**Kick-off: shielded RJ45 plug for fitting on site**

Installers who wire switches and patch panels need a shielded RJ45 plug that they can fit to screened cable on site. We will make 2,000,000 a year, at a factory cost of no more than $0.15 complete.

**Cable**
- Screened four-pair, 4.57 to 5.84 mm over the jacket. Wires are 0.81 to 0.97 mm over the insulation, with copper of about 0.5 mm.
- Wires go in unstripped, and the installer must see their order before crimping.
- One squeeze of our own hand tool finishes the joint. We can supply a new die for it.
- The cut screen must be covered at the cable entry.

**Jack (IEC 60603-7)**
- Opening 11.9 × 6.8 mm; plug section 11.68 × 6.6 mm, screen included.
- Eight contacts at 1.02 mm pitch. After crimping, their edges lie 6.02 ±0.13 mm from the opposite face.
- Latch 6.1 mm wide, its lever 3.25 mm. The shoulders stand 5.89 mm behind the plug's stop faces and come free once they are below 8.36 mm, measured from the contact face.
- Spring fingers on both sides of the jack earth the screen.

**Room and duty**
- Ports stand 15 mm apart, and all must be usable.
- At most 30 mm long with everything fitted.
- 1.5 A a contact, 750 matings, -40 to 85 °C, plastics to UL 94 V-0.
- The plugged-in cable must stand a 50 N pull without loading the wire joints.
- The latch must release under one finger at less than 10 N.

**Maker**
We are a connector maker. Our moulds don't reliably fill walls under 1.0 mm unless these are short or narrow and lie beside a full wall. Factory assembly is automatic, with no hand work.

**Design reasoning**

## What the jack leaves to choose

The jack fixes the front of the plug: section, contact pitch, crimp height and latch. I am free in how the wires are guided and pierced, how the jacket is held, and how the screen gets round it all. Below, x runs back from the body's front under the nose, which juts out 0.85 further, and z up from the contact face, in mm.

Three loads matter: the crimp, once; the latch, 750 times; and a 50 N pull on the cable.

| Choice | Option | Outcome |
|---|---|---|
| Wire guide | Separate comb threaded by the installer | One more piece, 2,000,000 times; loses on cost |
| | Two staggered rows | Gives 2.04 − 1.04 = 1.0 walls, but needs contacts of two heights |
| | **One row moulded in the body** | One contact design; thin ridges to manage |
| Screen | Metal plated on the body | Must be masked over the nose to show the wires, which adds cost |
| | **Folded sheet** | Covers the rear and leaves the nose clear |
| Jacket grip | Crimp barrel behind the body | Behind a 23.85 body only 6.15 is left for barrel and cover; a shorter body would fit, but the die needs a second nest |
| | Flap held by a plastic catch | Plastic under lasting load at 85 °C creeps |
| | **Flap held by the deformed screen** | Metal carries the load; needs a special die |
| Rear cover | Moulded onto the cable | Can't be done on site |
| | **Loose sleeve that snaps on** | Needs no tool |

## Eight wires at 1.02 pitch

A 0.97 wire needs a 1.04 channel, which is wider than the pitch. Neighbouring channels therefore run into each other, with only narrow, blunt ridges between them. The gap between opposite ridges is 0.62, less than the thinnest wire at 0.81, so wires can't cross. A funnel and coned mouths lead them in, and blind ends at x 0.7 stop them. The body is clear, so their order can be read.

The contact slots also leave thin walls. A well 2.0 long, open across the row, removes their middle. Each blade then runs in a guide 0.6 deep at either end.

## Piercing without stripping

Each contact is a flat blade, 0.4 thick and 4.0 high, with two tines one behind the other. They are coined from opposite sides, which puts their edges 0.3 apart. They straddle the middle of a 0.5 copper core and wedge into its flanks.

- **Before crimping:** the blade stands 0.9 proud. Its tips are at z 3.1, 0.58 below the channel at 3.68.
- **Stroke:** 0.9 + 6.6 − 6.02 = 1.48. The tips end at 4.58, 0.10 under the channel's round roof, which is at 4.68 over their outer faces. At the lowest crimp height they press 0.03 into it.
- **Holding:** two pairs of barbs bite the slot's ends by 0.08 and 0.15. The pair that enters first bites less, so the second cuts fresh plastic. At the deepest stroke the upper pair's points are at 3.66, only just below the channel, so the lower pair may have to hold alone.
- **Current:** behind the coined edges the two tines have 2 × 0.98 × 0.4 = 0.78 mm², so 1.5 A gives 1.9 A/mm².

## A jacket clamp that the screen locks

A flap 8 wide lies in a window of the floor, on two hinge webs 0.34 thick. Under it runs a 3-wide strap of the brass screen, left between two slots. The die's sloped punch, 6 wide, pushes strap and flap inward by 16°. This closes the gap between the flap's edge and the roof to about 2.4, or 2.6 at the trough, against a 4.57 cable.

The strap spans 9. At its front edge it rises 1.3, so its length becomes 6 + 2√(1.5² + 1.3²) = 10.0. That is a stretch of about a tenth, which soft brass takes. The arch stays and props the flap. It will spring back a little; I estimate 0.3, to be tested. A pull digs the flap's edge deeper into the jacket, ahead of the wire joints.

The screen's top ends in two legs, 1.1 wide, folded into the open crown of the body's roof. At their tips they leave 5.67 − 1.12 = 4.55 above the trough in the floor, and they spring up for thicker cable. The closed flap lifts the cable's folded-back foil and drain wire against them.

## A latch with little length to bend

The leaf is 0.56 thick and runs 3.7 from its round root to the shoulders' foot. A 1.1 bead under its knee helps it fill but stiffens it, so the root is set deep in the nose, at x 1.5.

A rib under the lever meets the screen at 14.5° (0.253 rad), with the shoulders at about z 8.2. The leaf's strain there is 0.56 × 0.253 / (2 × 3.7) = 1.9% if all of it bends, and 2.8% if the bead stays rigid. Polycarbonate that is bent often takes about 2.4%, so there is no proven margin.

With a modulus of 2,350 MPa, the leaf's moment is 2,350 × 0.089 × 0.253 / 3.7 = 14 N·mm, or 21 if the bead stays rigid. Over a 12.2 lever, from the leaf's middle to the lever's end, the finger force is 1.2 to 1.7 N.

## Pieces and how they are made

| Piece | Material | Process | What it asks of the shape |
|---|---|---|---|
| Housing, 1 | Clear polycarbonate, V-0 | Injection moulding with a rear slide and two side slides | Every face open to a half or slide; 0.5° draft on long cores; thin places short or beside full walls |
| Contact, 8 | Phosphor bronze, gold over nickel | Progressive stamping, coining, plating | One strip thickness; rounded corners |
| Shield, 1 | Brass C260, 0.2, tin over nickel | Progressive stamping and folding, then plating | 0.4 inner radius at the box corners; reliefs at bends |
| Sleeve, 1 | Black nylon 6, V-0 | Injection moulding, core along the cable | Ribs along the pull; a key through the rear wall forms the barb's back |

The cost aim puts thick gold, 1.27 µm, only on the mating edge, with a flash elsewhere. This needs plating on the reel with a controlled zone. Nothing is bought in except material.

## Closing the rear

The sleeve is 13.72 × 9.0 × 11.9 and takes 9.18 of the plug. A barb in its floor snaps into the rear slot beside the clamp's strap, so one slot serves two jobs. A notch in its top makes room for the pressed lever.

## Order of assembly

1. Feed the housing and press in eight contacts from below.
2. Slide the shield on from behind until its notches snap over two lugs.
3. Bag the plug with a loose sleeve.
4. On site: thread on the sleeve, strip the jacket, fold back the screen, order and trim the wires, flatten the jacket's end, push it home, crimp, and slide the sleeve forward.

## Check against the brief

- **Cost, $0.15:** not costed; material, gold, moulding, stamping and assembly must be priced before release. The moulded-in wire guide, single contact design and limited gold serve it.
- **Jack section and pitch:** met, 11.68 × 6.6 and 1.02.
- **Crimp height:** the tool's shut height sets it. At the lowest height the tips press 0.03 into the channel's roof, so that end of the range is to be tested.
- **Latch position:** widths met, 6.1 and 3.25; the position is to be tested in real jacks. The shoulders are 5.89 behind the stops at their foot but lean forward 0.2 to their top, to swing clear of the lip.
- **Latch release:** force met, at about 1.7 N or less. The shoulders drop only 0.1 to 0.2 past the release height, so release itself is to be tested.
- **Earthing to jack and cable:** to be tested. Side panels meet the fingers, and the legs meet the foil.
- **Cable range:** met for the wires, 0.97 in 1.04; not shown for the jacket. All jackets need their end flattened to about 4, and a 5.84 cable must be pressed oval by about a fifth. The folded-back screen adds to that, so entry is to be tried with the thickest cable.
- **Unstripped wires, visible order, one squeeze:** met by layout, but only with our new die. An ordinary die won't close the clamp.
- **Screen covered:** met from the sides, but open from behind. The rear wall's 7.2 × 6.2 hole stays partly open round thin cable, and so does the barb's keyway below it. Unless the buyer accepts these gaps, thin cable needs its own sleeve with a smaller hole, and the barb must be formed without a keyway.
- **Ports 15 apart:** met, 13.72 wide, which leaves room for play.
- **Length, 30:** met, 26.57.
- **1.5 A:** density is low; joint resistance and heating are to be tested.
- **750 matings:** not shown, because the leaf's strain may reach 2.8% against about 2.4%. It must be worked out with the bead as drawn; if it is too high, the bead must shrink or the leaf grow longer. Then to be tested on first shots.
- **50 N pull:** to be tested, at both clamp and latch. Mean compression in the leaf is 50 / (6.1 × 0.56) = 15 MPa. The jack's lip also presses about 1.3 above the leaf's middle. Unless the jack steadies the shoulders, that bending adds 50 × 1.3 / (6.1 × 0.56² / 6) = 204 MPa, about three times what polycarbonate bears. The jack's support must be worked out; without it the leaf must be thicker, which raises its strain.
- **-40 to 85 °C:** to be tested, above all the clamp's grip.
- **V-0:** to be tested. Both plastics are V-0 grades, but such a rating holds only down to a listed thickness, and the housing has places as thin as 0.34.
- **Mould filling:** not met in the sleeve's sides; to be tested in the housing. The comb's ribs are 0.46, the leaf 0.56, the hinge webs 0.34, the roof's edges beside its open crown 0.4 to 0.5 and the floor's trough 0.83 to 0.93. Any change to them needs a new filling check. The sleeve's sides miss the 1.0 rule, at 0.82 and 0.46 at the mouth. A 14.1 wide sleeve would bring them to 1.0 behind the lead-in and still leave 0.9 between neighbouring sleeves; the mouth would be 0.65, but short and beside that full wall.
- **Automatic assembly:** met by layout, with straight feeds from below and behind.

design.py (build123d, millimetres) builds the pieces and their assembly, and ends with product, the parts list, where each made piece names the folder of its shop programs. Its other words: bodies: what moves as one, the first standing still; joins: how the copies of a body hold; joints: a tree, each at 0 in the pose drawn; after: joints that move first; holds_by: the pair that keeps a setting, or hand, or load; loose: taken away before the rest moves; flexible: thin and springy; stops: copies that meet at the end of a range; order: each copy with the way it comes from, and how far; show: about six seconds of the product at work; stands: false if it is held, hung or bolted down; limbs: a latch, tab or flap that bends as part of its piece; yearly: how many are made in a year; spec: the ratings, loads, sizes and flows of such a product; turn: leaves its place by turning; tools: tool points with their payload.

FILE: design.py
"""Shielded 8P8C (RJ45) crimp plug as sold: blades still proud, jacket clamp open, rear sleeve loose."""

from math import atan, cos, degrees, radians, sin, tan

from build123d import *


# On the plug, x runs back from the front of the brow over the comb, and z up from the contact face.
DRAFT = 0.5
SLOPE = tan(radians(DRAFT))

# Mating face: RJ45 plug, IEC 60603-7
WIDTH, HEIGHT, CRIMP_HEIGHT, CRIMP_TOLERANCE = 11.68, 6.6, 6.02, 0.13
WAYS, PITCH, GROOVE_W = 8, 1.02, 0.56
ROW = [(n - (WAYS - 1) / 2) * PITCH for n in range(WAYS)]
LATCH_W, LEVER_W = 6.1, 3.25
RAIL_X, LATCH_REACH = 1.2, 5.89  # the jack stops the plug on the fronts of the two rails, from which the standard measures the latch
SHOULDER_X = RAIL_X + LATCH_REACH

# Housing. Polycarbonate fills walls of 1.0; what has to be thinner is kept short, close beside a full wall that feeds it.
LENGTH, LEDGE_Z = 23.0, 5.2
BROW_Z, SET_BACK = 3.8, 0.1  # the comb's front lies a little behind the brow over it
STEP_X, STEP_H = 4.4, 0.25  # the underside steps up along the comb, far enough to keep the ribs low
RAIL_R, CHIN_R, EDGE_R, CORE_R, REAR_R = 0.9, 0.7, 0.2, 0.7, 0.6
NOSE_X, NOSE_Z, NOSE_TOP, NOSE_R = -0.85, 4.6, 7.8, 0.8
HOLLOW_W, HOLLOW_DEPTH = 3.2, 0.4
DIMPLE_W, DIMPLE_Z, DIMPLE_DEPTH = 1.1, 5.9, 0.15
GROOVE_END, GROOVE_TOP, GROOVE_R = 4.75, 2.1, 0.2
GROOVE_X, SPRING_ANGLE = 0.5, 24  # the grooves clear the jack's steepest springs, then run shallow up the front
WELL_L, WELL_MOUTH = 2.0, 3.3  # the thin walls between the blades are open in the middle, and each blade runs in a guide at either end
POCKET_X, POCKET_DEPTH, LUG_RAMP, HEEL_RAMP = 5.2, 0.45, 0.6, 0.8
CHANNEL_D, CHANNEL_X, CHANNEL_Z = 1.04, 0.7, 4.2  # for wires of 0.81 to 0.97
RIDGE_GAP, CONE_D, CONE_X = 0.62, 1.4, (6.0, 7.5)  # the ridges between the wires run out to points in the channels' coned mouths
FUNNEL_X = (6.5, 11.5)  # the jacket goes in as far as its wide end
CAVITY_W, FLOOR, CEILING = 9.1, 1.27, 5.2  # as far as the anvil, trough and vault pass cable of 4.57 round, and of 5.84 pressed oval by a fifth
FLOOR_R, CEILING_R = 0.5, 0.7
# (y, z) of a trough in the floor and a vault in the roof, whose crown is open behind the clamp's edge for the ground legs
VAULT = [(0.4, 1.05), (3.6, 2.3), (3.6, 4.7), (1.9, 5.8), (1.9, HEIGHT)]
ANVIL_Z, ANVIL_END, ANVIL_RAMP = 5.25, 14.8, 0.5  # over the clamp's edge the roof is closed and backs the jacket's flattened end
FLARE_X, FLARE_ANGLE = 22.2, 20  # lead-in at the mouth
CORING_W, CORING = 8.2, [(5.8, 0), (6.0, 2.2), (7.0, 2.2), (9.2, 0)]  # behind the comb

# Jacket clamp: a flap in a window of the floor, lying on a strap of the shield. The crimp tool's sloped punch, 6 wide, stretches the
# strap by a tenth into an arch, which stays and holds the flap's edge in the jacket, against the anvil; a pull digs the edge deeper
CLAMP_X, CLAMP_ROOT, CLAMP_W, CLAMP_SWING = 14.2, 20.4, 8.0, 16
WEB_T, WEB_L, WEB_GAP = 0.32, 1.3, 2.4
SLIT, WINDOW_R = 0.5, 0.3
WINDOW_W = CLAMP_W + 2 * SLIT
STRAP_X, STRAP_L, STRAP_SLOTS = 15.0, 3.0, (0.6, 1.8)  # along the plug; the sleeve's barb snaps into the rear slot

# Latch, in side view
ROOT_X, ROOT_R, LEAF_T = 1.5, 0.42, 0.56  # the leaf's round root lies deep in the nose, to give back the length that the bead stiffens
KNEE_X, LEAF_R, LEAF_END = 3.4, 4, (5.1, 8.25)
BEAD_X, BEAD_Z, BEAD_D, BEAD_BLEND, BEAD_L = 3.7, 7.3, 1.1, 0.3, 5.4  # a blended bead under the knee, short of both edges, feeds the thin leaf
HUMP, SHOULDER_Z, SHOULDER_LEAN = (6.2, 9.2), (8.05, 9.35), 0.2  # leaning, it swings clear in the shortest jack
FOOT_R = 0.4  # where the shoulders and the lever rise from the leaf
LEVER_TOP = [(15.4, 12.2, 0.3), (10.8, 10.5, 20), (5.8, 9.25, 0.3)]  # (x, z, corner radius)
LEVER_UNDER = [(11.0, 9.35, 20), (15.7, 11.15, 0.4)]
STOP_RIB_W, STOP_RIB_END = 1.2, (8.3, 8.06)  # meets the shield just past release, so that the leaf can't be overbent
LATCH_PIVOT, LATCH_SWING = ((ROOT_X + KNEE_X) / 2, NOSE_TOP - LEAF_T / 2), 14.5

# Contact
BLADE_T, BLADE_L, BLADE_X, BLADE_PROUD = 0.4, 3.4, 2.9, 0.9
EDGE_L, EDGE_RISE, HEAD_H, NECK_L, NECK_H = 2.3, 0.6, 1.3, 2.5, 2.0
SLOT_L, SLOT_W, SLOT_Z, SLOT_LEAD = 3.2, 0.39, 1.0, 0.06  # it pinches the blade's faces
BARBS, BARB_L = [(2.45, 0.15), (2.95, 0.08)], 0.35  # (height, bite): both pairs stay in the slot, and the lower cuts deeper than the upper's track
TINE_X, TINE_TIP, BLADE_H, CROTCH = 1.0, 0.2, 4.0, (0.2, 3.0)
TINE_T = [(0, 0.05), (0.25, 0.11), (0.55, BLADE_T)]  # (below the tip, thickness): coined to edges from opposite sides, they wedge the copper between them
STROKE = BLADE_PROUD + HEIGHT - CRIMP_HEIGHT
FULL_STROKE = STROKE + CRIMP_TOLERANCE  # only at the lowest crimp height do the tines reach the channel's roof
FLANK = SLOT_L / 2
HALF_BLADE = [  # (x, height above the mating edge, corner radius)
    (EDGE_L / 2, 0, 0.3), (BLADE_L / 2, EDGE_RISE, 0.3), (BLADE_L / 2, HEAD_H, 0.2), (NECK_L / 2, HEAD_H, 0.15), (NECK_L / 2, NECK_H, 0.15),
    (FLANK, NECK_H, 0.1), *[corner for z, bite in BARBS for corner in [(FLANK, z, 0), (FLANK + bite, z, 0.02), (FLANK, z + BARB_L, 0)]],
    (TINE_X + TINE_TIP / 2, BLADE_H, 0.1), (TINE_X - TINE_TIP / 2, BLADE_H, 0.1), (*CROTCH, 0.2)]
BLADE = HALF_BLADE + [(-x, z, r) for x, z, r in reversed(HALF_BLADE)]

# Shield
SHEET, BEND_R, TRIM_R, PLAY, ROOM = 0.2, 0.4, 0.2, 0.02, 0.15
SKIN, CORNER_R = SHEET + PLAY, BEND_R + SHEET
ROOF, FLAT_Y = HEIGHT - SKIN, WIDTH / 2 - CORNER_R
TOP_X, SIDE_X, BOTTOM_X = 7.7, 8.2, 10.2  # front edges
SIDE_END, FINGER_END, BOTTOM_END = 21.5, 21.2, 22.3  # rear edges
RELIEF_Z, RELIEF_END, RELIEF_R, REAR_RELIEF_X = 0.9, 14.3, 0.45, 20.4  # slots along the corners
TONGUE_W, TONGUE_X, TIP_L, TIP_ANGLE, TIP_R = 2.4, 6.8, 0.95, 15, 1.0
TONGUE_Z = ((HEIGHT - TONGUE_W) / 2, (HEIGHT + TONGUE_W) / 2)
NOTCH_X, NOTCH_Z = 19.7, (1.7, 4.6)
OPENING_X, OPENING_Y, OPENING = 18.3, 3.6, (4.2, 2.1, 0.7)
SEAM_GAP, JOG_X, JOG = 0.1, 12.1, 1.2
SLOTS = [(STRAP_X - STRAP_SLOTS[0], STRAP_X), (STRAP_X + STRAP_L, STRAP_X + STRAP_L + STRAP_SLOTS[1])]  # either side of the clamp's strap
TAB_X, TAB_Y, TAB_R = 21.8, 4.2, 0.16
CUT_BACK_Y = TAB_Y + SKIN + ROOM  # in the housing's roof: the folds stay clear while the sides spread over the lugs
TAB_DROP, LEG_L, LEG_Y, LEG_ANGLE = 0.21, 6.8, (0.4, 1.5), 90  # two springy legs in the roof's open crown, on which the clamp presses foil and drain wire

# Sleeve: x from its mouth, y and z from its axis
SLEEVE_X, FITTED_LENGTH = 28.8, 26.57
SLEEVE_L, SLEEVE_W, SLEEVE_H, SLEEVE_R, SLEEVE_EDGE_R = 11.9, 13.72, 9.0, 0.8, 0.3
BORE_W, BORE_H, BORE_R, BORE_END_R = 12.05, 7.0, 0.25, 0.2
MOUTH_W, MOUTH_H, LEAD_IN = 12.8, 7.4, 1.2
LEVER_NOTCH_L, LEVER_NOTCH_W, NOTCH_CHAMFER = 3.6, 4.4, 0.25
LEAN = tan(radians(3.5))  # of the sides of notch and keyway, where steel shuts on steel
REAR_WALL, CABLE_HOLE = 1.0, (7.2, 6.2)  # for cable of 4.57 to 5.84, round or pressed oval
RIB_W, RIB_X, RIB_RAMP = 0.8, 4.5, 1.5
ROOF_RIB_Y, FLOOR_RIB_Y, GRIP = 2.2, 4.2, 0.15  # the roof gives by GRIP and keeps the barb pressed in
CATCH_W, CATCH_H, CATCH_RAMP, CATCH_LAND = 5.0, 0.25, 1.6, 0.25
KEYWAY_H = 1.3  # through the rear wall, for the steel that forms the barb's square back
STOP_W, STOP_Y, STOP_PITCH = 0.6, 4.5, 2.6
SEAT = SLEEVE_L + LENGTH - NOSE_X - FITTED_LENGTH  # how deep the plug goes in
CATCH_X = SLOTS[1][1] - ROOM - (LENGTH - SEAT)


def rounded(corners):
    """A face from (x, y, radius) corners."""
    with BuildSketch() as outline:
        Polygon(*[c[:2] for c in corners], align=None)
        for x, y, r in corners:
            if r:
                fillet(outline.vertices().sort_by_distance((x, y, 0))[0], r)
    return outline.sketch


def cable_room():
    """Flared cavity with its trough, vault and anvil, funnel and eight wire channels, all open to the rear."""
    side = CAVITY_W / 2
    with BuildPart() as channel:
        with BuildSketch():
            Polygon((CHANNEL_X, 0), (FUNNEL_X[1], 0), (FUNNEL_X[1], CONE_D / 2), (CONE_X[1], CONE_D / 2), (CONE_X[0], CHANNEL_D / 2),
                    (CHANNEL_X, CHANNEL_D / 2), align=None)
        revolve(axis=Axis.X)
    with BuildPart() as vault:
        with BuildSketch(Plane.YZ.offset(LENGTH)):
            Polygon(*VAULT, *[(-y, z) for y, z in reversed(VAULT)], align=None)
        extrude(amount=FUNNEL_X[0] - LENGTH, taper=DRAFT)
        split(bisect_by=Plane((FUNNEL_X[1], 0, CEILING), z_dir=(1, 0, -1)))
        split(bisect_by=Plane((FUNNEL_X[1], 0, FLOOR), z_dir=(1, 0, 1)))
        with BuildSketch(Plane.XZ):
            Polygon((FUNNEL_X[1], ANVIL_Z), (ANVIL_END - ANVIL_RAMP, ANVIL_Z), (ANVIL_END, ANVIL_Z + ANVIL_RAMP), (ANVIL_END, HEIGHT),
                    (FUNNEL_X[1], HEIGHT), align=None)
        extrude(amount=side, both=True, mode=Mode.SUBTRACT)
    with BuildPart() as room:
        with BuildSketch(Plane.YZ.offset(FLARE_X)):
            add(rounded([(-side, FLOOR, FLOOR_R), (side, FLOOR, FLOOR_R), (side, CEILING, CEILING_R), (-side, CEILING, CEILING_R)]))
        extrude(amount=LENGTH - FLARE_X, taper=-FLARE_ANGLE)
        extrude(room.faces().sort_by(Axis.X)[0], amount=FLARE_X - FUNNEL_X[1], taper=DRAFT)
        with BuildSketch(Plane.YZ.offset(FUNNEL_X[0])) as throat, Locations((0, CHANNEL_Z)):
            RectangleRounded(2 * ROW[-1] + RIDGE_GAP, RIDGE_GAP, EDGE_R)
        loft([throat.sketch.face(), room.faces().sort_by(Axis.X)[0]], ruled=True)
        extrude(room.faces().sort_by(Axis.X)[0], amount=FUNNEL_X[0] - CHANNEL_X)
        add(vault.part)
        with Locations((0, 0, CHANNEL_Z)), GridLocations(0, PITCH, 1, WAYS):
            add(channel.part)
    return room.part


def latch_and_nose():
    """Solid nose, spring leaf with its two shoulders, and finger lever."""
    heel, leaf_end, under = (SHOULDER_X, SHOULDER_Z[0], 0), (LEAF_END[0], LEAF_END[1] - LEAF_T, 0), NOSE_TOP - LEAF_T
    with BuildPart() as latch:
        with BuildSketch(Plane.XZ):
            add(rounded([(NOSE_X, NOSE_Z, 0), (KNEE_X, NOSE_Z, 0), (KNEE_X, ROOF, 0), (ROOT_X, ROOF, ROOT_R), (ROOT_X, under, ROOT_R),
                         (KNEE_X, under, 0), leaf_end, heel, (SHOULDER_X - SHOULDER_LEAN, SHOULDER_Z[1], EDGE_R), (*HUMP, NOSE_R),
                         (*LEAF_END, FOOT_R), (KNEE_X, NOSE_TOP, LEAF_R), (NOSE_X, NOSE_TOP, NOSE_R)]))
        extrude(amount=LATCH_W / 2, both=True)
        with BuildSketch(Plane.XZ) as bead:
            Polygon((ROOT_X, under), (KNEE_X, under), leaf_end[:2], LEAF_END, (KNEE_X, NOSE_TOP), (ROOT_X, NOSE_TOP), align=None)
            with Locations((BEAD_X, BEAD_Z)):
                Circle(BEAD_D / 2)
            fillet(bead.edges().filter_by(GeomType.CIRCLE).sort_by(Axis.Y)[0].vertices(), BEAD_BLEND)
        extrude(amount=BEAD_L / 2, both=True)
        with BuildSketch(Plane.XZ):
            add(rounded([(KNEE_X, NOSE_TOP, 0), leaf_end, heel, *LEVER_UNDER, *LEVER_TOP, (*LEAF_END, FOOT_R)]))
        extrude(amount=LEVER_W / 2, both=True)
        with BuildSketch(Plane.XZ):
            Polygon(heel[:2], STOP_RIB_END, (STOP_RIB_END[0], SHOULDER_Z[1]), align=None)
        extrude(amount=STOP_RIB_W / 2, both=True)
        # Hollow in the nose, and the dimple in it
        with BuildSketch(Plane.YZ.offset(NOSE_X)), Locations((0, LEDGE_Z)):
            Rectangle(HOLLOW_W, HEIGHT, align=(Align.CENTER, Align.MIN))
        extrude(amount=HOLLOW_DEPTH, mode=Mode.SUBTRACT)
        with BuildSketch(Plane.YZ.offset(NOSE_X)), Locations((0, DIMPLE_Z + HEIGHT / 2)):
            SlotOverall(HEIGHT, DIMPLE_W, rotation=90)
        extrude(amount=HOLLOW_DEPTH + DIMPLE_DEPTH, mode=Mode.SUBTRACT)
    return latch.part


def comb_groove():
    """The way for one of the jack's springs: its rounded floor rises toward the front."""
    front = BLADE_X - BLADE_L / 2
    brink = SLOT_Z + (front - GROOVE_X) * tan(radians(SPRING_ANGLE))
    with BuildPart() as groove:
        with BuildSketch(Plane.XZ):
            add(rounded([(0, 0, 0), (GROOVE_END, 0, 0), (GROOVE_END, SLOT_Z, 0), (front, SLOT_Z, GROOVE_R), (GROOVE_X, brink, GROOVE_R),
                         (GROOVE_X, GROOVE_TOP, 0), (0, GROOVE_TOP, 0)]))
        extrude(amount=GROOVE_W / 2, both=True)
        fillet([e for e in groove.faces().filter_by(Axis.Y).edges() if min(e.center().X, e.center().Z) > ROOM], GROOVE_R)
    return groove.part


def make_housing():
    side, core = WIDTH / 2, WIDTH / 2 - SKIN
    top_x, side_x, bottom_x = TOP_X - PLAY, SIDE_X - PLAY, BOTTOM_X - PLAY
    with BuildPart() as housing:
        # Full-size front, which guides the plug in the jack and stops the shield
        with BuildSketch(Plane.XZ):
            add(rounded([(SLOPE * LEDGE_Z, STEP_H, CHIN_R), (STEP_X, STEP_H, 0), (STEP_X + STEP_H, 0, 0), (bottom_x, 0, 0), (bottom_x, SKIN, 0),
                         (bottom_x - HEEL_RAMP, RELIEF_Z - ROOM, 0), (side_x, RELIEF_Z - ROOM, 0), (side_x, HEIGHT - RELIEF_Z, 0),
                         (top_x, HEIGHT - RELIEF_Z, 0), (top_x, HEIGHT, 0), (RAIL_X, HEIGHT, RAIL_R), (RAIL_X, LEDGE_Z, 0), (0, LEDGE_Z, 0)]))
        extrude(amount=side, both=True)
        fillet([e for e in housing.edges() if abs(e.center().Y) > core and e.center().X < TONGUE_X], EDGE_R)
        with BuildSketch(Plane.XY.offset(BROW_Z)):
            Rectangle(2 * SET_BACK, 2 * WIDTH)
        extrude(amount=-BROW_Z, taper=-DRAFT, mode=Mode.SUBTRACT)
        # Rear, one sheet smaller all round
        with BuildSketch(Plane.YZ.offset(TONGUE_X)), Locations((0, HEIGHT / 2)):
            RectangleRounded(2 * core, ROOF - SKIN, CORE_R)
        extrude(amount=LENGTH - TONGUE_X)
        fillet(housing.faces().sort_by(Axis.X)[-1].edges(), REAR_R)
        # Pockets for the shield's tongues
        with BuildSketch(Plane.XY.offset(HEIGHT / 2)):
            Polygon((POCKET_X, side), (POCKET_X, core - POCKET_DEPTH), (TONGUE_X, core), (SIDE_X, core), (SIDE_X, side), align=None)
            mirror(about=Plane.XZ)
        extrude(amount=TONGUE_W / 2 + ROOM, both=True, mode=Mode.SUBTRACT)
        # Ramped lugs that catch in the shield's notches
        with BuildSketch(Plane.XY.offset(NOTCH_Z[0] + TRIM_R)):
            Polygon((NOTCH_X + ROOM, core), (SIDE_END, core), (SIDE_END - LUG_RAMP, side), (NOTCH_X + ROOM, side), align=None)
            mirror(about=Plane.XZ)
        extrude(amount=NOTCH_Z[1] - NOTCH_Z[0] - 2 * TRIM_R)
        # Drafted trench under the latch, and the roof cut back for the shield's folds
        with BuildSketch(Plane.XZ):
            Polygon((0, ROOF), (KNEE_X, ROOF), (LENGTH, ROOF - SLOPE * (LENGTH - KNEE_X)), (LENGTH, HEIGHT), (0, HEIGHT), align=None)
        extrude(amount=LATCH_W / 2, both=True, mode=Mode.SUBTRACT)
        with Locations((TAB_X, 0, HEIGHT / 2)):
            Box(LENGTH, 2 * CUT_BACK_Y, HEIGHT, align=(Align.MIN, Align.CENTER, Align.MIN), mode=Mode.SUBTRACT)
        add(latch_and_nose())
        add(cable_room(), mode=Mode.SUBTRACT)
        with GridLocations(0, PITCH, 1, WAYS):
            add(comb_groove(), mode=Mode.SUBTRACT)
        # The blades' slots into the channels, their lead-ins, the well across them and the coring behind them
        mouth = SLOT_Z - GROOVE_R
        with BuildSketch(Plane.XY.offset(mouth)), Locations((BLADE_X, 0)), GridLocations(0, PITCH, 1, WAYS):
            Rectangle(SLOT_L, SLOT_W)
        extrude(amount=CHANNEL_Z - mouth, taper=DRAFT, mode=Mode.SUBTRACT)
        with BuildSketch(Plane.XY.offset(mouth)), Locations((BLADE_X, 0)), GridLocations(0, PITCH, 1, WAYS):
            Rectangle(SLOT_L + 2 * SLOT_LEAD, SLOT_W + 2 * SLOT_LEAD)
        extrude(amount=4 * SLOT_LEAD, taper=FLARE_ANGLE, mode=Mode.SUBTRACT)
        with BuildSketch(Plane.XZ):
            half = [(WELL_MOUTH / 2, 0), (WELL_L / 2 + SLOPE * CHANNEL_Z, HEAD_H), (WELL_L / 2, CHANNEL_Z)]
            Polygon(*[(BLADE_X + x, z) for x, z in half], *[(BLADE_X - x, z) for x, z in reversed(half)], align=None)
        extrude(amount=ROW[-1], both=True, mode=Mode.SUBTRACT)
        with BuildSketch(Plane.XZ):
            Polygon(*CORING, align=None)
        extrude(amount=CORING_W / 2, both=True, mode=Mode.SUBTRACT)
        # Jacket clamp: a flap on two hinge webs, free on three sides in a closed window
        with BuildSketch(), Locations((CLAMP_ROOT, 0)):
            RectangleRounded(CLAMP_ROOT - CLAMP_X + SLIT, WINDOW_W, WINDOW_R, align=(Align.MAX, Align.CENTER))
            Rectangle(CLAMP_ROOT - CLAMP_X, CLAMP_W, align=(Align.MAX, Align.CENTER), mode=Mode.SUBTRACT)
            Rectangle(WEB_L, WEB_GAP, align=(Align.MAX, Align.CENTER))
        extrude(amount=HEIGHT / 2, mode=Mode.SUBTRACT)
        with Locations((CLAMP_ROOT, 0, 0)):
            Box(WEB_L, CLAMP_W, FLOOR - WEB_T, align=(Align.MAX, Align.CENTER, Align.MIN), mode=Mode.SUBTRACT)
    return housing.part


def tine_coin(side):
    """What the die presses out of one tine, from one face of the blade."""
    with BuildPart() as coin:
        with BuildSketch(Plane.YZ):
            Polygon(*[(BLADE_H - below, side * (BLADE_T / 2 - t)) for below, t in TINE_T], (BLADE_H, -side * BLADE_T / 2), align=None)
        extrude(amount=BLADE_L, dir=(side, 0, 0))
    return coin.part


def make_contact():
    with BuildPart() as contact:
        with BuildSketch():
            add(rounded(BLADE))
        extrude(amount=BLADE_T / 2, both=True)
        add([tine_coin(1), tine_coin(-1)], mode=Mode.SUBTRACT)
    return contact.part

def make_shield():
    with BuildPart() as shield:
        with BuildSketch(Plane.YZ.offset(TONGUE_X)), Locations((0, HEIGHT / 2)):
            RectangleRounded(WIDTH, HEIGHT, CORNER_R)
            RectangleRounded(WIDTH - 2 * SHEET, HEIGHT - 2 * SHEET, BEND_R, mode=Mode.SUBTRACT)
        extrude(amount=BOTTOM_END - TONGUE_X)
        # Side panels: corner slots and tongue in front, notch and finger behind
        with BuildSketch(Plane.XZ.offset(FLAT_Y)):
            add(rounded([(0, -PLAY, 0), (RELIEF_END, -PLAY, RELIEF_R), (RELIEF_END, RELIEF_Z, RELIEF_R), (SIDE_X, RELIEF_Z, TRIM_R),
                         (SIDE_X, TONGUE_Z[0], TRIM_R), (0, TONGUE_Z[0], 0)]))
            mirror(about=Plane.XZ.offset(-HEIGHT / 2))
            add(rounded([(LENGTH, 0, 0), (LENGTH, HEIGHT, 0), (SIDE_END, HEIGHT, 0), (SIDE_END, NOTCH_Z[1], TRIM_R),
                         (NOTCH_X, NOTCH_Z[1], TRIM_R), (NOTCH_X, NOTCH_Z[0], TRIM_R), (FINGER_END, NOTCH_Z[0], TRIM_R),
                         (FINGER_END, RELIEF_Z, TRIM_R), (REAR_RELIEF_X, RELIEF_Z, TRIM_R), (REAR_RELIEF_X, 0, 0)]))
        trim = extrude(amount=CORNER_R, mode=Mode.SUBTRACT)
        mirror(trim, about=Plane.XZ, mode=Mode.SUBTRACT)
        # Bottom plate
        with BuildSketch():
            Rectangle(BOTTOM_X, 2 * FLAT_Y, align=(Align.MIN, Align.CENTER))
            for front, rear in SLOTS:
                with Locations((front, 0)):
                    RectangleRounded(rear - front, WINDOW_W, TRIM_R, align=(Align.MIN, Align.CENTER))
        extrude(amount=SHEET, mode=Mode.SUBTRACT)
        # Top plates
        with BuildSketch(Plane.XY.offset(HEIGHT)):
            Rectangle(TOP_X, 2 * FLAT_Y, align=(Align.MIN, Align.CENTER))
            with Locations((SIDE_END, 0)):
                Rectangle(LENGTH, 2 * FLAT_Y, align=(Align.MIN, Align.CENTER))
            with Locations((OPENING_X, OPENING_Y), (OPENING_X, -OPENING_Y)):
                RectangleRounded(*OPENING)
        extrude(amount=-SHEET, mode=Mode.SUBTRACT)
        # Tongue tips, turned in so that the jack's fingers ride up them
        with BuildSketch(Plane.XY.offset(HEIGHT / 2)):
            with BuildLine():
                bend = JernArc((TONGUE_X, (WIDTH - SHEET) / 2), (-1, 0), TIP_R + SHEET / 2, TIP_ANGLE)
                PolarLine(bend @ 1, TIP_L, direction=bend % 1)
            trace(line_width=SHEET)
            mirror(about=Plane.XZ)
        extrude(amount=TONGUE_W / 2, both=True)
        fillet([e for e in shield.edges() if e.center().X < TONGUE_X - TIP_L and e.length < TONGUE_W / 2], TRIM_R)
        # The top plates are folded down behind the roof, and a ground leg runs from each into the cavity
        with BuildSketch(Plane.XZ):
            with BuildLine():
                start = Line((SIDE_END, HEIGHT - SHEET / 2), (TAB_X, HEIGHT - SHEET / 2))
                bend = JernArc(start @ 1, start % 1, TAB_R + SHEET / 2, -90)
                drop = PolarLine(bend @ 1, TAB_DROP, direction=bend % 1)
            trace(line_width=SHEET)
        extrude(amount=TAB_Y, both=True)
        with BuildSketch(Plane.XZ.offset(LEG_Y[0])):
            with BuildLine():
                bend = JernArc(drop @ 1, drop % 1, TAB_R + SHEET / 2, -LEG_ANGLE)
                PolarLine(bend @ 1, LEG_L, direction=bend % 1)
            trace(line_width=SHEET)
        leg = extrude(amount=LEG_Y[1] - LEG_Y[0], dir=(0, -1, 0), mode=Mode.PRIVATE)
        add([leg, leg.mirror(Plane.XZ)])
        # Jogged seam
        seam = [(0, -JOG), (JOG_X, -JOG), (JOG_X + JOG, 0), (LENGTH, 0)]
        with BuildSketch(Plane.XY.offset(HEIGHT / 2)):
            Polygon(*[(x, y - SEAM_GAP / 2) for x, y in seam], *[(x, y + SEAM_GAP / 2) for x, y in reversed(seam)], align=None)
        extrude(amount=HEIGHT, mode=Mode.SUBTRACT)
    return shield.part


def sleeve_outside():
    with BuildPart() as outside:
        with BuildSketch(Plane.YZ):
            RectangleRounded(SLEEVE_W, SLEEVE_H, SLEEVE_R)
        extrude(amount=SLEEVE_L, taper=DRAFT)
        fillet(outside.faces().sort_by(Axis.X)[-1].edges(), SLEEVE_EDGE_R)
    return outside.part


def keyway():
    """The way from behind to the barb's back."""
    with BuildPart() as way:
        for run in (0, SLEEVE_L - CATCH_X):
            with BuildSketch(Plane.YZ.offset(CATCH_X + run)), Locations((0, -BORE_H / 2 - SLOPE * run)):
                Rectangle(CATCH_W + 2 * LEAN * run, KEYWAY_H + (LEAN + SLOPE) * run, align=(Align.CENTER, Align.MIN))
        loft()
    return way.part


def lever_notch():
    """The room for the pressed lever, in the sleeve's top."""
    side = LEVER_NOTCH_W / 2
    mouth = side + LEAN * (LEVER_NOTCH_L - NOTCH_CHAMFER)
    with BuildPart() as notch:
        with BuildSketch():
            Polygon((0, 0), (LEVER_NOTCH_L, 0), (LEVER_NOTCH_L, side), (NOTCH_CHAMFER, mouth), (0, mouth + NOTCH_CHAMFER), align=None)
            mirror(about=Plane.XZ)
        extrude(amount=SLEEVE_H)
    return notch.part


def make_sleeve():
    depth = SLEEVE_L - REAR_WALL
    taper = 2 * SLOPE * (depth - LEAD_IN)
    crest = CATCH_H - HEIGHT / 2
    with BuildPart() as sleeve:
        add(sleeve_outside())
        for x, width, height in [(0, MOUTH_W, MOUTH_H), (LEAD_IN, BORE_W, BORE_H), (depth, BORE_W - taper, BORE_H - taper)]:
            with BuildSketch(Plane.YZ.offset(x)):
                RectangleRounded(width, height, BORE_R)
        loft(ruled=True, mode=Mode.SUBTRACT)
        fillet(sleeve.faces().filter_by(Axis.X).sort_by(Axis.X)[-2].edges(), BORE_END_R)
        with BuildSketch(Plane.YZ.offset(depth)):
            SlotOverall(*CABLE_HOLE)
        extrude(amount=REAR_WALL, mode=Mode.SUBTRACT)
        add(lever_notch(), mode=Mode.SUBTRACT)
        # Two ribs under the roof press the plug down on two in the floor
        for y, way, top in [(ROOF_RIB_Y, 1, HEIGHT / 2 - GRIP), (FLOOR_RIB_Y, -1, HEIGHT / 2)]:
            with BuildSketch(Plane.XZ.offset(y), Plane.XZ.offset(-y)):
                Polygon((RIB_X, way * BORE_H / 2), (RIB_X + RIB_RAMP, way * top), (depth, way * top), (depth, way * BORE_H / 2), align=None)
            extrude(amount=RIB_W / 2, both=True)
        # A square-backed barb snaps into the shield's rear slot
        with BuildSketch(Plane.XZ):
            Polygon((CATCH_X - CATCH_RAMP, -BORE_H / 2), (CATCH_X, -BORE_H / 2), (CATCH_X, crest), (CATCH_X - CATCH_LAND, crest), align=None)
        extrude(amount=CATCH_W / 2, both=True)
        add(keyway(), mode=Mode.SUBTRACT)
        # Four ribs as stops for the plug's rear face
        with BuildSketch(Plane.YZ.offset(SEAT)), GridLocations(STOP_Y + BORE_W / 2, STOP_PITCH, 2, 2):
            Rectangle(BORE_W / 2 - STOP_Y, STOP_W)
        extrude(amount=depth - SEAT)
    return sleeve.part


TILT = degrees(atan(BLADE_PROUD / (BOTTOM_END - BLADE_X - EDGE_L / 2)))
PLUG = Pos(BOTTOM_END, 0, 0) * Rot(0, TILT, 0) * Pos(-BOTTOM_END, 0, 0)

if __name__ == "__main__":
    contact = make_contact()
    assembly = Compound(children=[
        PLUG * make_housing(),  # Housing-1
        *[PLUG * Pos(BLADE_X, y, -BLADE_PROUD) * Rot(90, 0, 0) * contact for y in ROW],  # Contact
        PLUG * make_shield(),  # Shield-1
        Pos(SLEEVE_X, 0, SLEEVE_H / 2) * make_sleeve(),  # Sleeve-1
    ])


def on_plug(x, y, z):
    return list((PLUG * Pos(x, y, z)).position)


BACK = Vector(cos(radians(TILT)), 0, -sin(radians(TILT)))
UP = Vector(sin(radians(TILT)), 0, cos(radians(TILT)))
CROSSING = BOTTOM_END - (SLEEVE_H - HEIGHT * UP.Z) / 2 / UP.X  # where the sleeve's axis meets the plug's
PUSH = SLEEVE_X - on_plug(CROSSING, 0, HEIGHT / 2)[0] - (LENGTH - SEAT - CROSSING)
WEB_X = CLAMP_ROOT - WEB_L / 2
PINS = range(1, WAYS + 1)

product = {
    "name": "Shielded RJ45 modular plug",
    "yearly": 2_000_000,
    "pieces": {
        "Housing": {"folder": "housing", "material": "PC V0", "finish": "clear"},
        "Contact": {"folder": "contact", "material": "phosphor bronze", "finish": "gold"},
        "Shield": {"folder": "shield", "material": "brass C260", "finish": "tin", "flexible": True},
        "Sleeve": {"folder": "sleeve", "material": "PA6 V0", "finish": "black plastic"},
    },
    "bodies": {"plug": ["Housing-1", "Shield-1"], "sleeve": ["Sleeve-1"], **{f"blade {n}": [f"Contact-{n}"] for n in PINS}},
    "joins": [["Shield-1", "Housing-1", "snap"]],
    "joints": [
        # The crimp tool drives all eight blades together, once; their barbs keep them from coming back
        *[{"name": f"crimp {n}", "type": "slide", "on": "plug", "moves": f"blade {n}", "at": on_plug(BLADE_X, y, SLOT_Z),
           "axis": list(UP), "range": [0, FULL_STROKE], "holds_by": [f"Contact-{n}", "Housing-1"]} for n, y in zip(PINS, ROW)],
        # The loose sleeve has no pivot: a hand threads it on the cable, lines it up and pushes it on until its barb snaps in
        {"name": "sleeve", "type": "turn-slide", "on": "plug", "moves": "sleeve", "at": on_plug(CROSSING, 0, HEIGHT / 2),
         "axis": list(-BACK), "about": [0, 1, 0], "range": {"slide": [0, PUSH], "turn": [0, TILT]}, "after": {"sleeve.turn": TILT}, "loose": True},
    ],
    "limbs": [
        {"name": "latch", "of": "Housing-1", "at": on_plug(LATCH_PIVOT[0], 0, LATCH_PIVOT[1]), "axis": [0, 1, 0], "range": [0, LATCH_SWING],
         "box": [[LATCH_PIVOT[0], -LATCH_W / 2 - ROOM, HEIGHT + ROOM], [LENGTH, LATCH_W / 2 + ROOM, 2 * HEIGHT]]},
        {"name": "jacket clamp", "of": "Housing-1", "at": on_plug(WEB_X, 0, FLOOR - WEB_T / 2), "axis": [0, 1, 0], "range": [0, CLAMP_SWING],
         "box": [[CLAMP_X - ROOM, -CLAMP_W / 2 - ROOM, 0], [WEB_X, CLAMP_W / 2 + ROOM, HEIGHT / 2]]},
    ],
    "stops": [
        *[{"joint": f"crimp {n}", "at": FULL_STROKE, "between": [f"Contact-{n}", "Housing-1"]} for n in PINS],
        {"joint": "latch", "at": LATCH_SWING, "between": ["latch", "Shield-1"]},
        {"joint": "sleeve.slide", "at": PUSH, "between": ["Sleeve-1", "Housing-1"]},
    ],
    "order": [
        {"put": ["Housing-1"]},
        {"put": [f"Contact-{n}" for n in PINS], "from": list(-UP), "travel": 6},
        {"put": ["Shield-1"], "from": list(BACK), "travel": 20},
        {"put": ["Sleeve-1"], "from": [1, 0, 0], "travel": 10},  # packed loose with the plug
    ],
    "show": [
        {"move": {**{f"crimp {n}": STROKE for n in PINS}, "jacket clamp": CLAMP_SWING}, "seconds": 1.5},
        {"move": {"sleeve.turn": TILT}, "seconds": 0.5},
        {"move": {"sleeve.slide": PUSH}, "seconds": 1.5},
        {"move": {"latch": LATCH_SWING}, "seconds": 1.5},
        {"move": {"latch": 0}, "seconds": 1},
    ],
    "stands": False,  # in use it is held in the hand or latched in a jack
    "spec": {
        "mates": [["Housing-1", "RJ45 plug"]],
        "swap": {"pull": list(BACK), "grip": "Sleeve-1", "release": "latch", "tools": False},  # with the sleeve on
        "amps": {f"Contact-{n}": 1.5 for n in PINS},
        "volts": 150,  # its rating; it has no supply of its own and carries 57 V at most in service
        "grams": 2.7,
    },
}
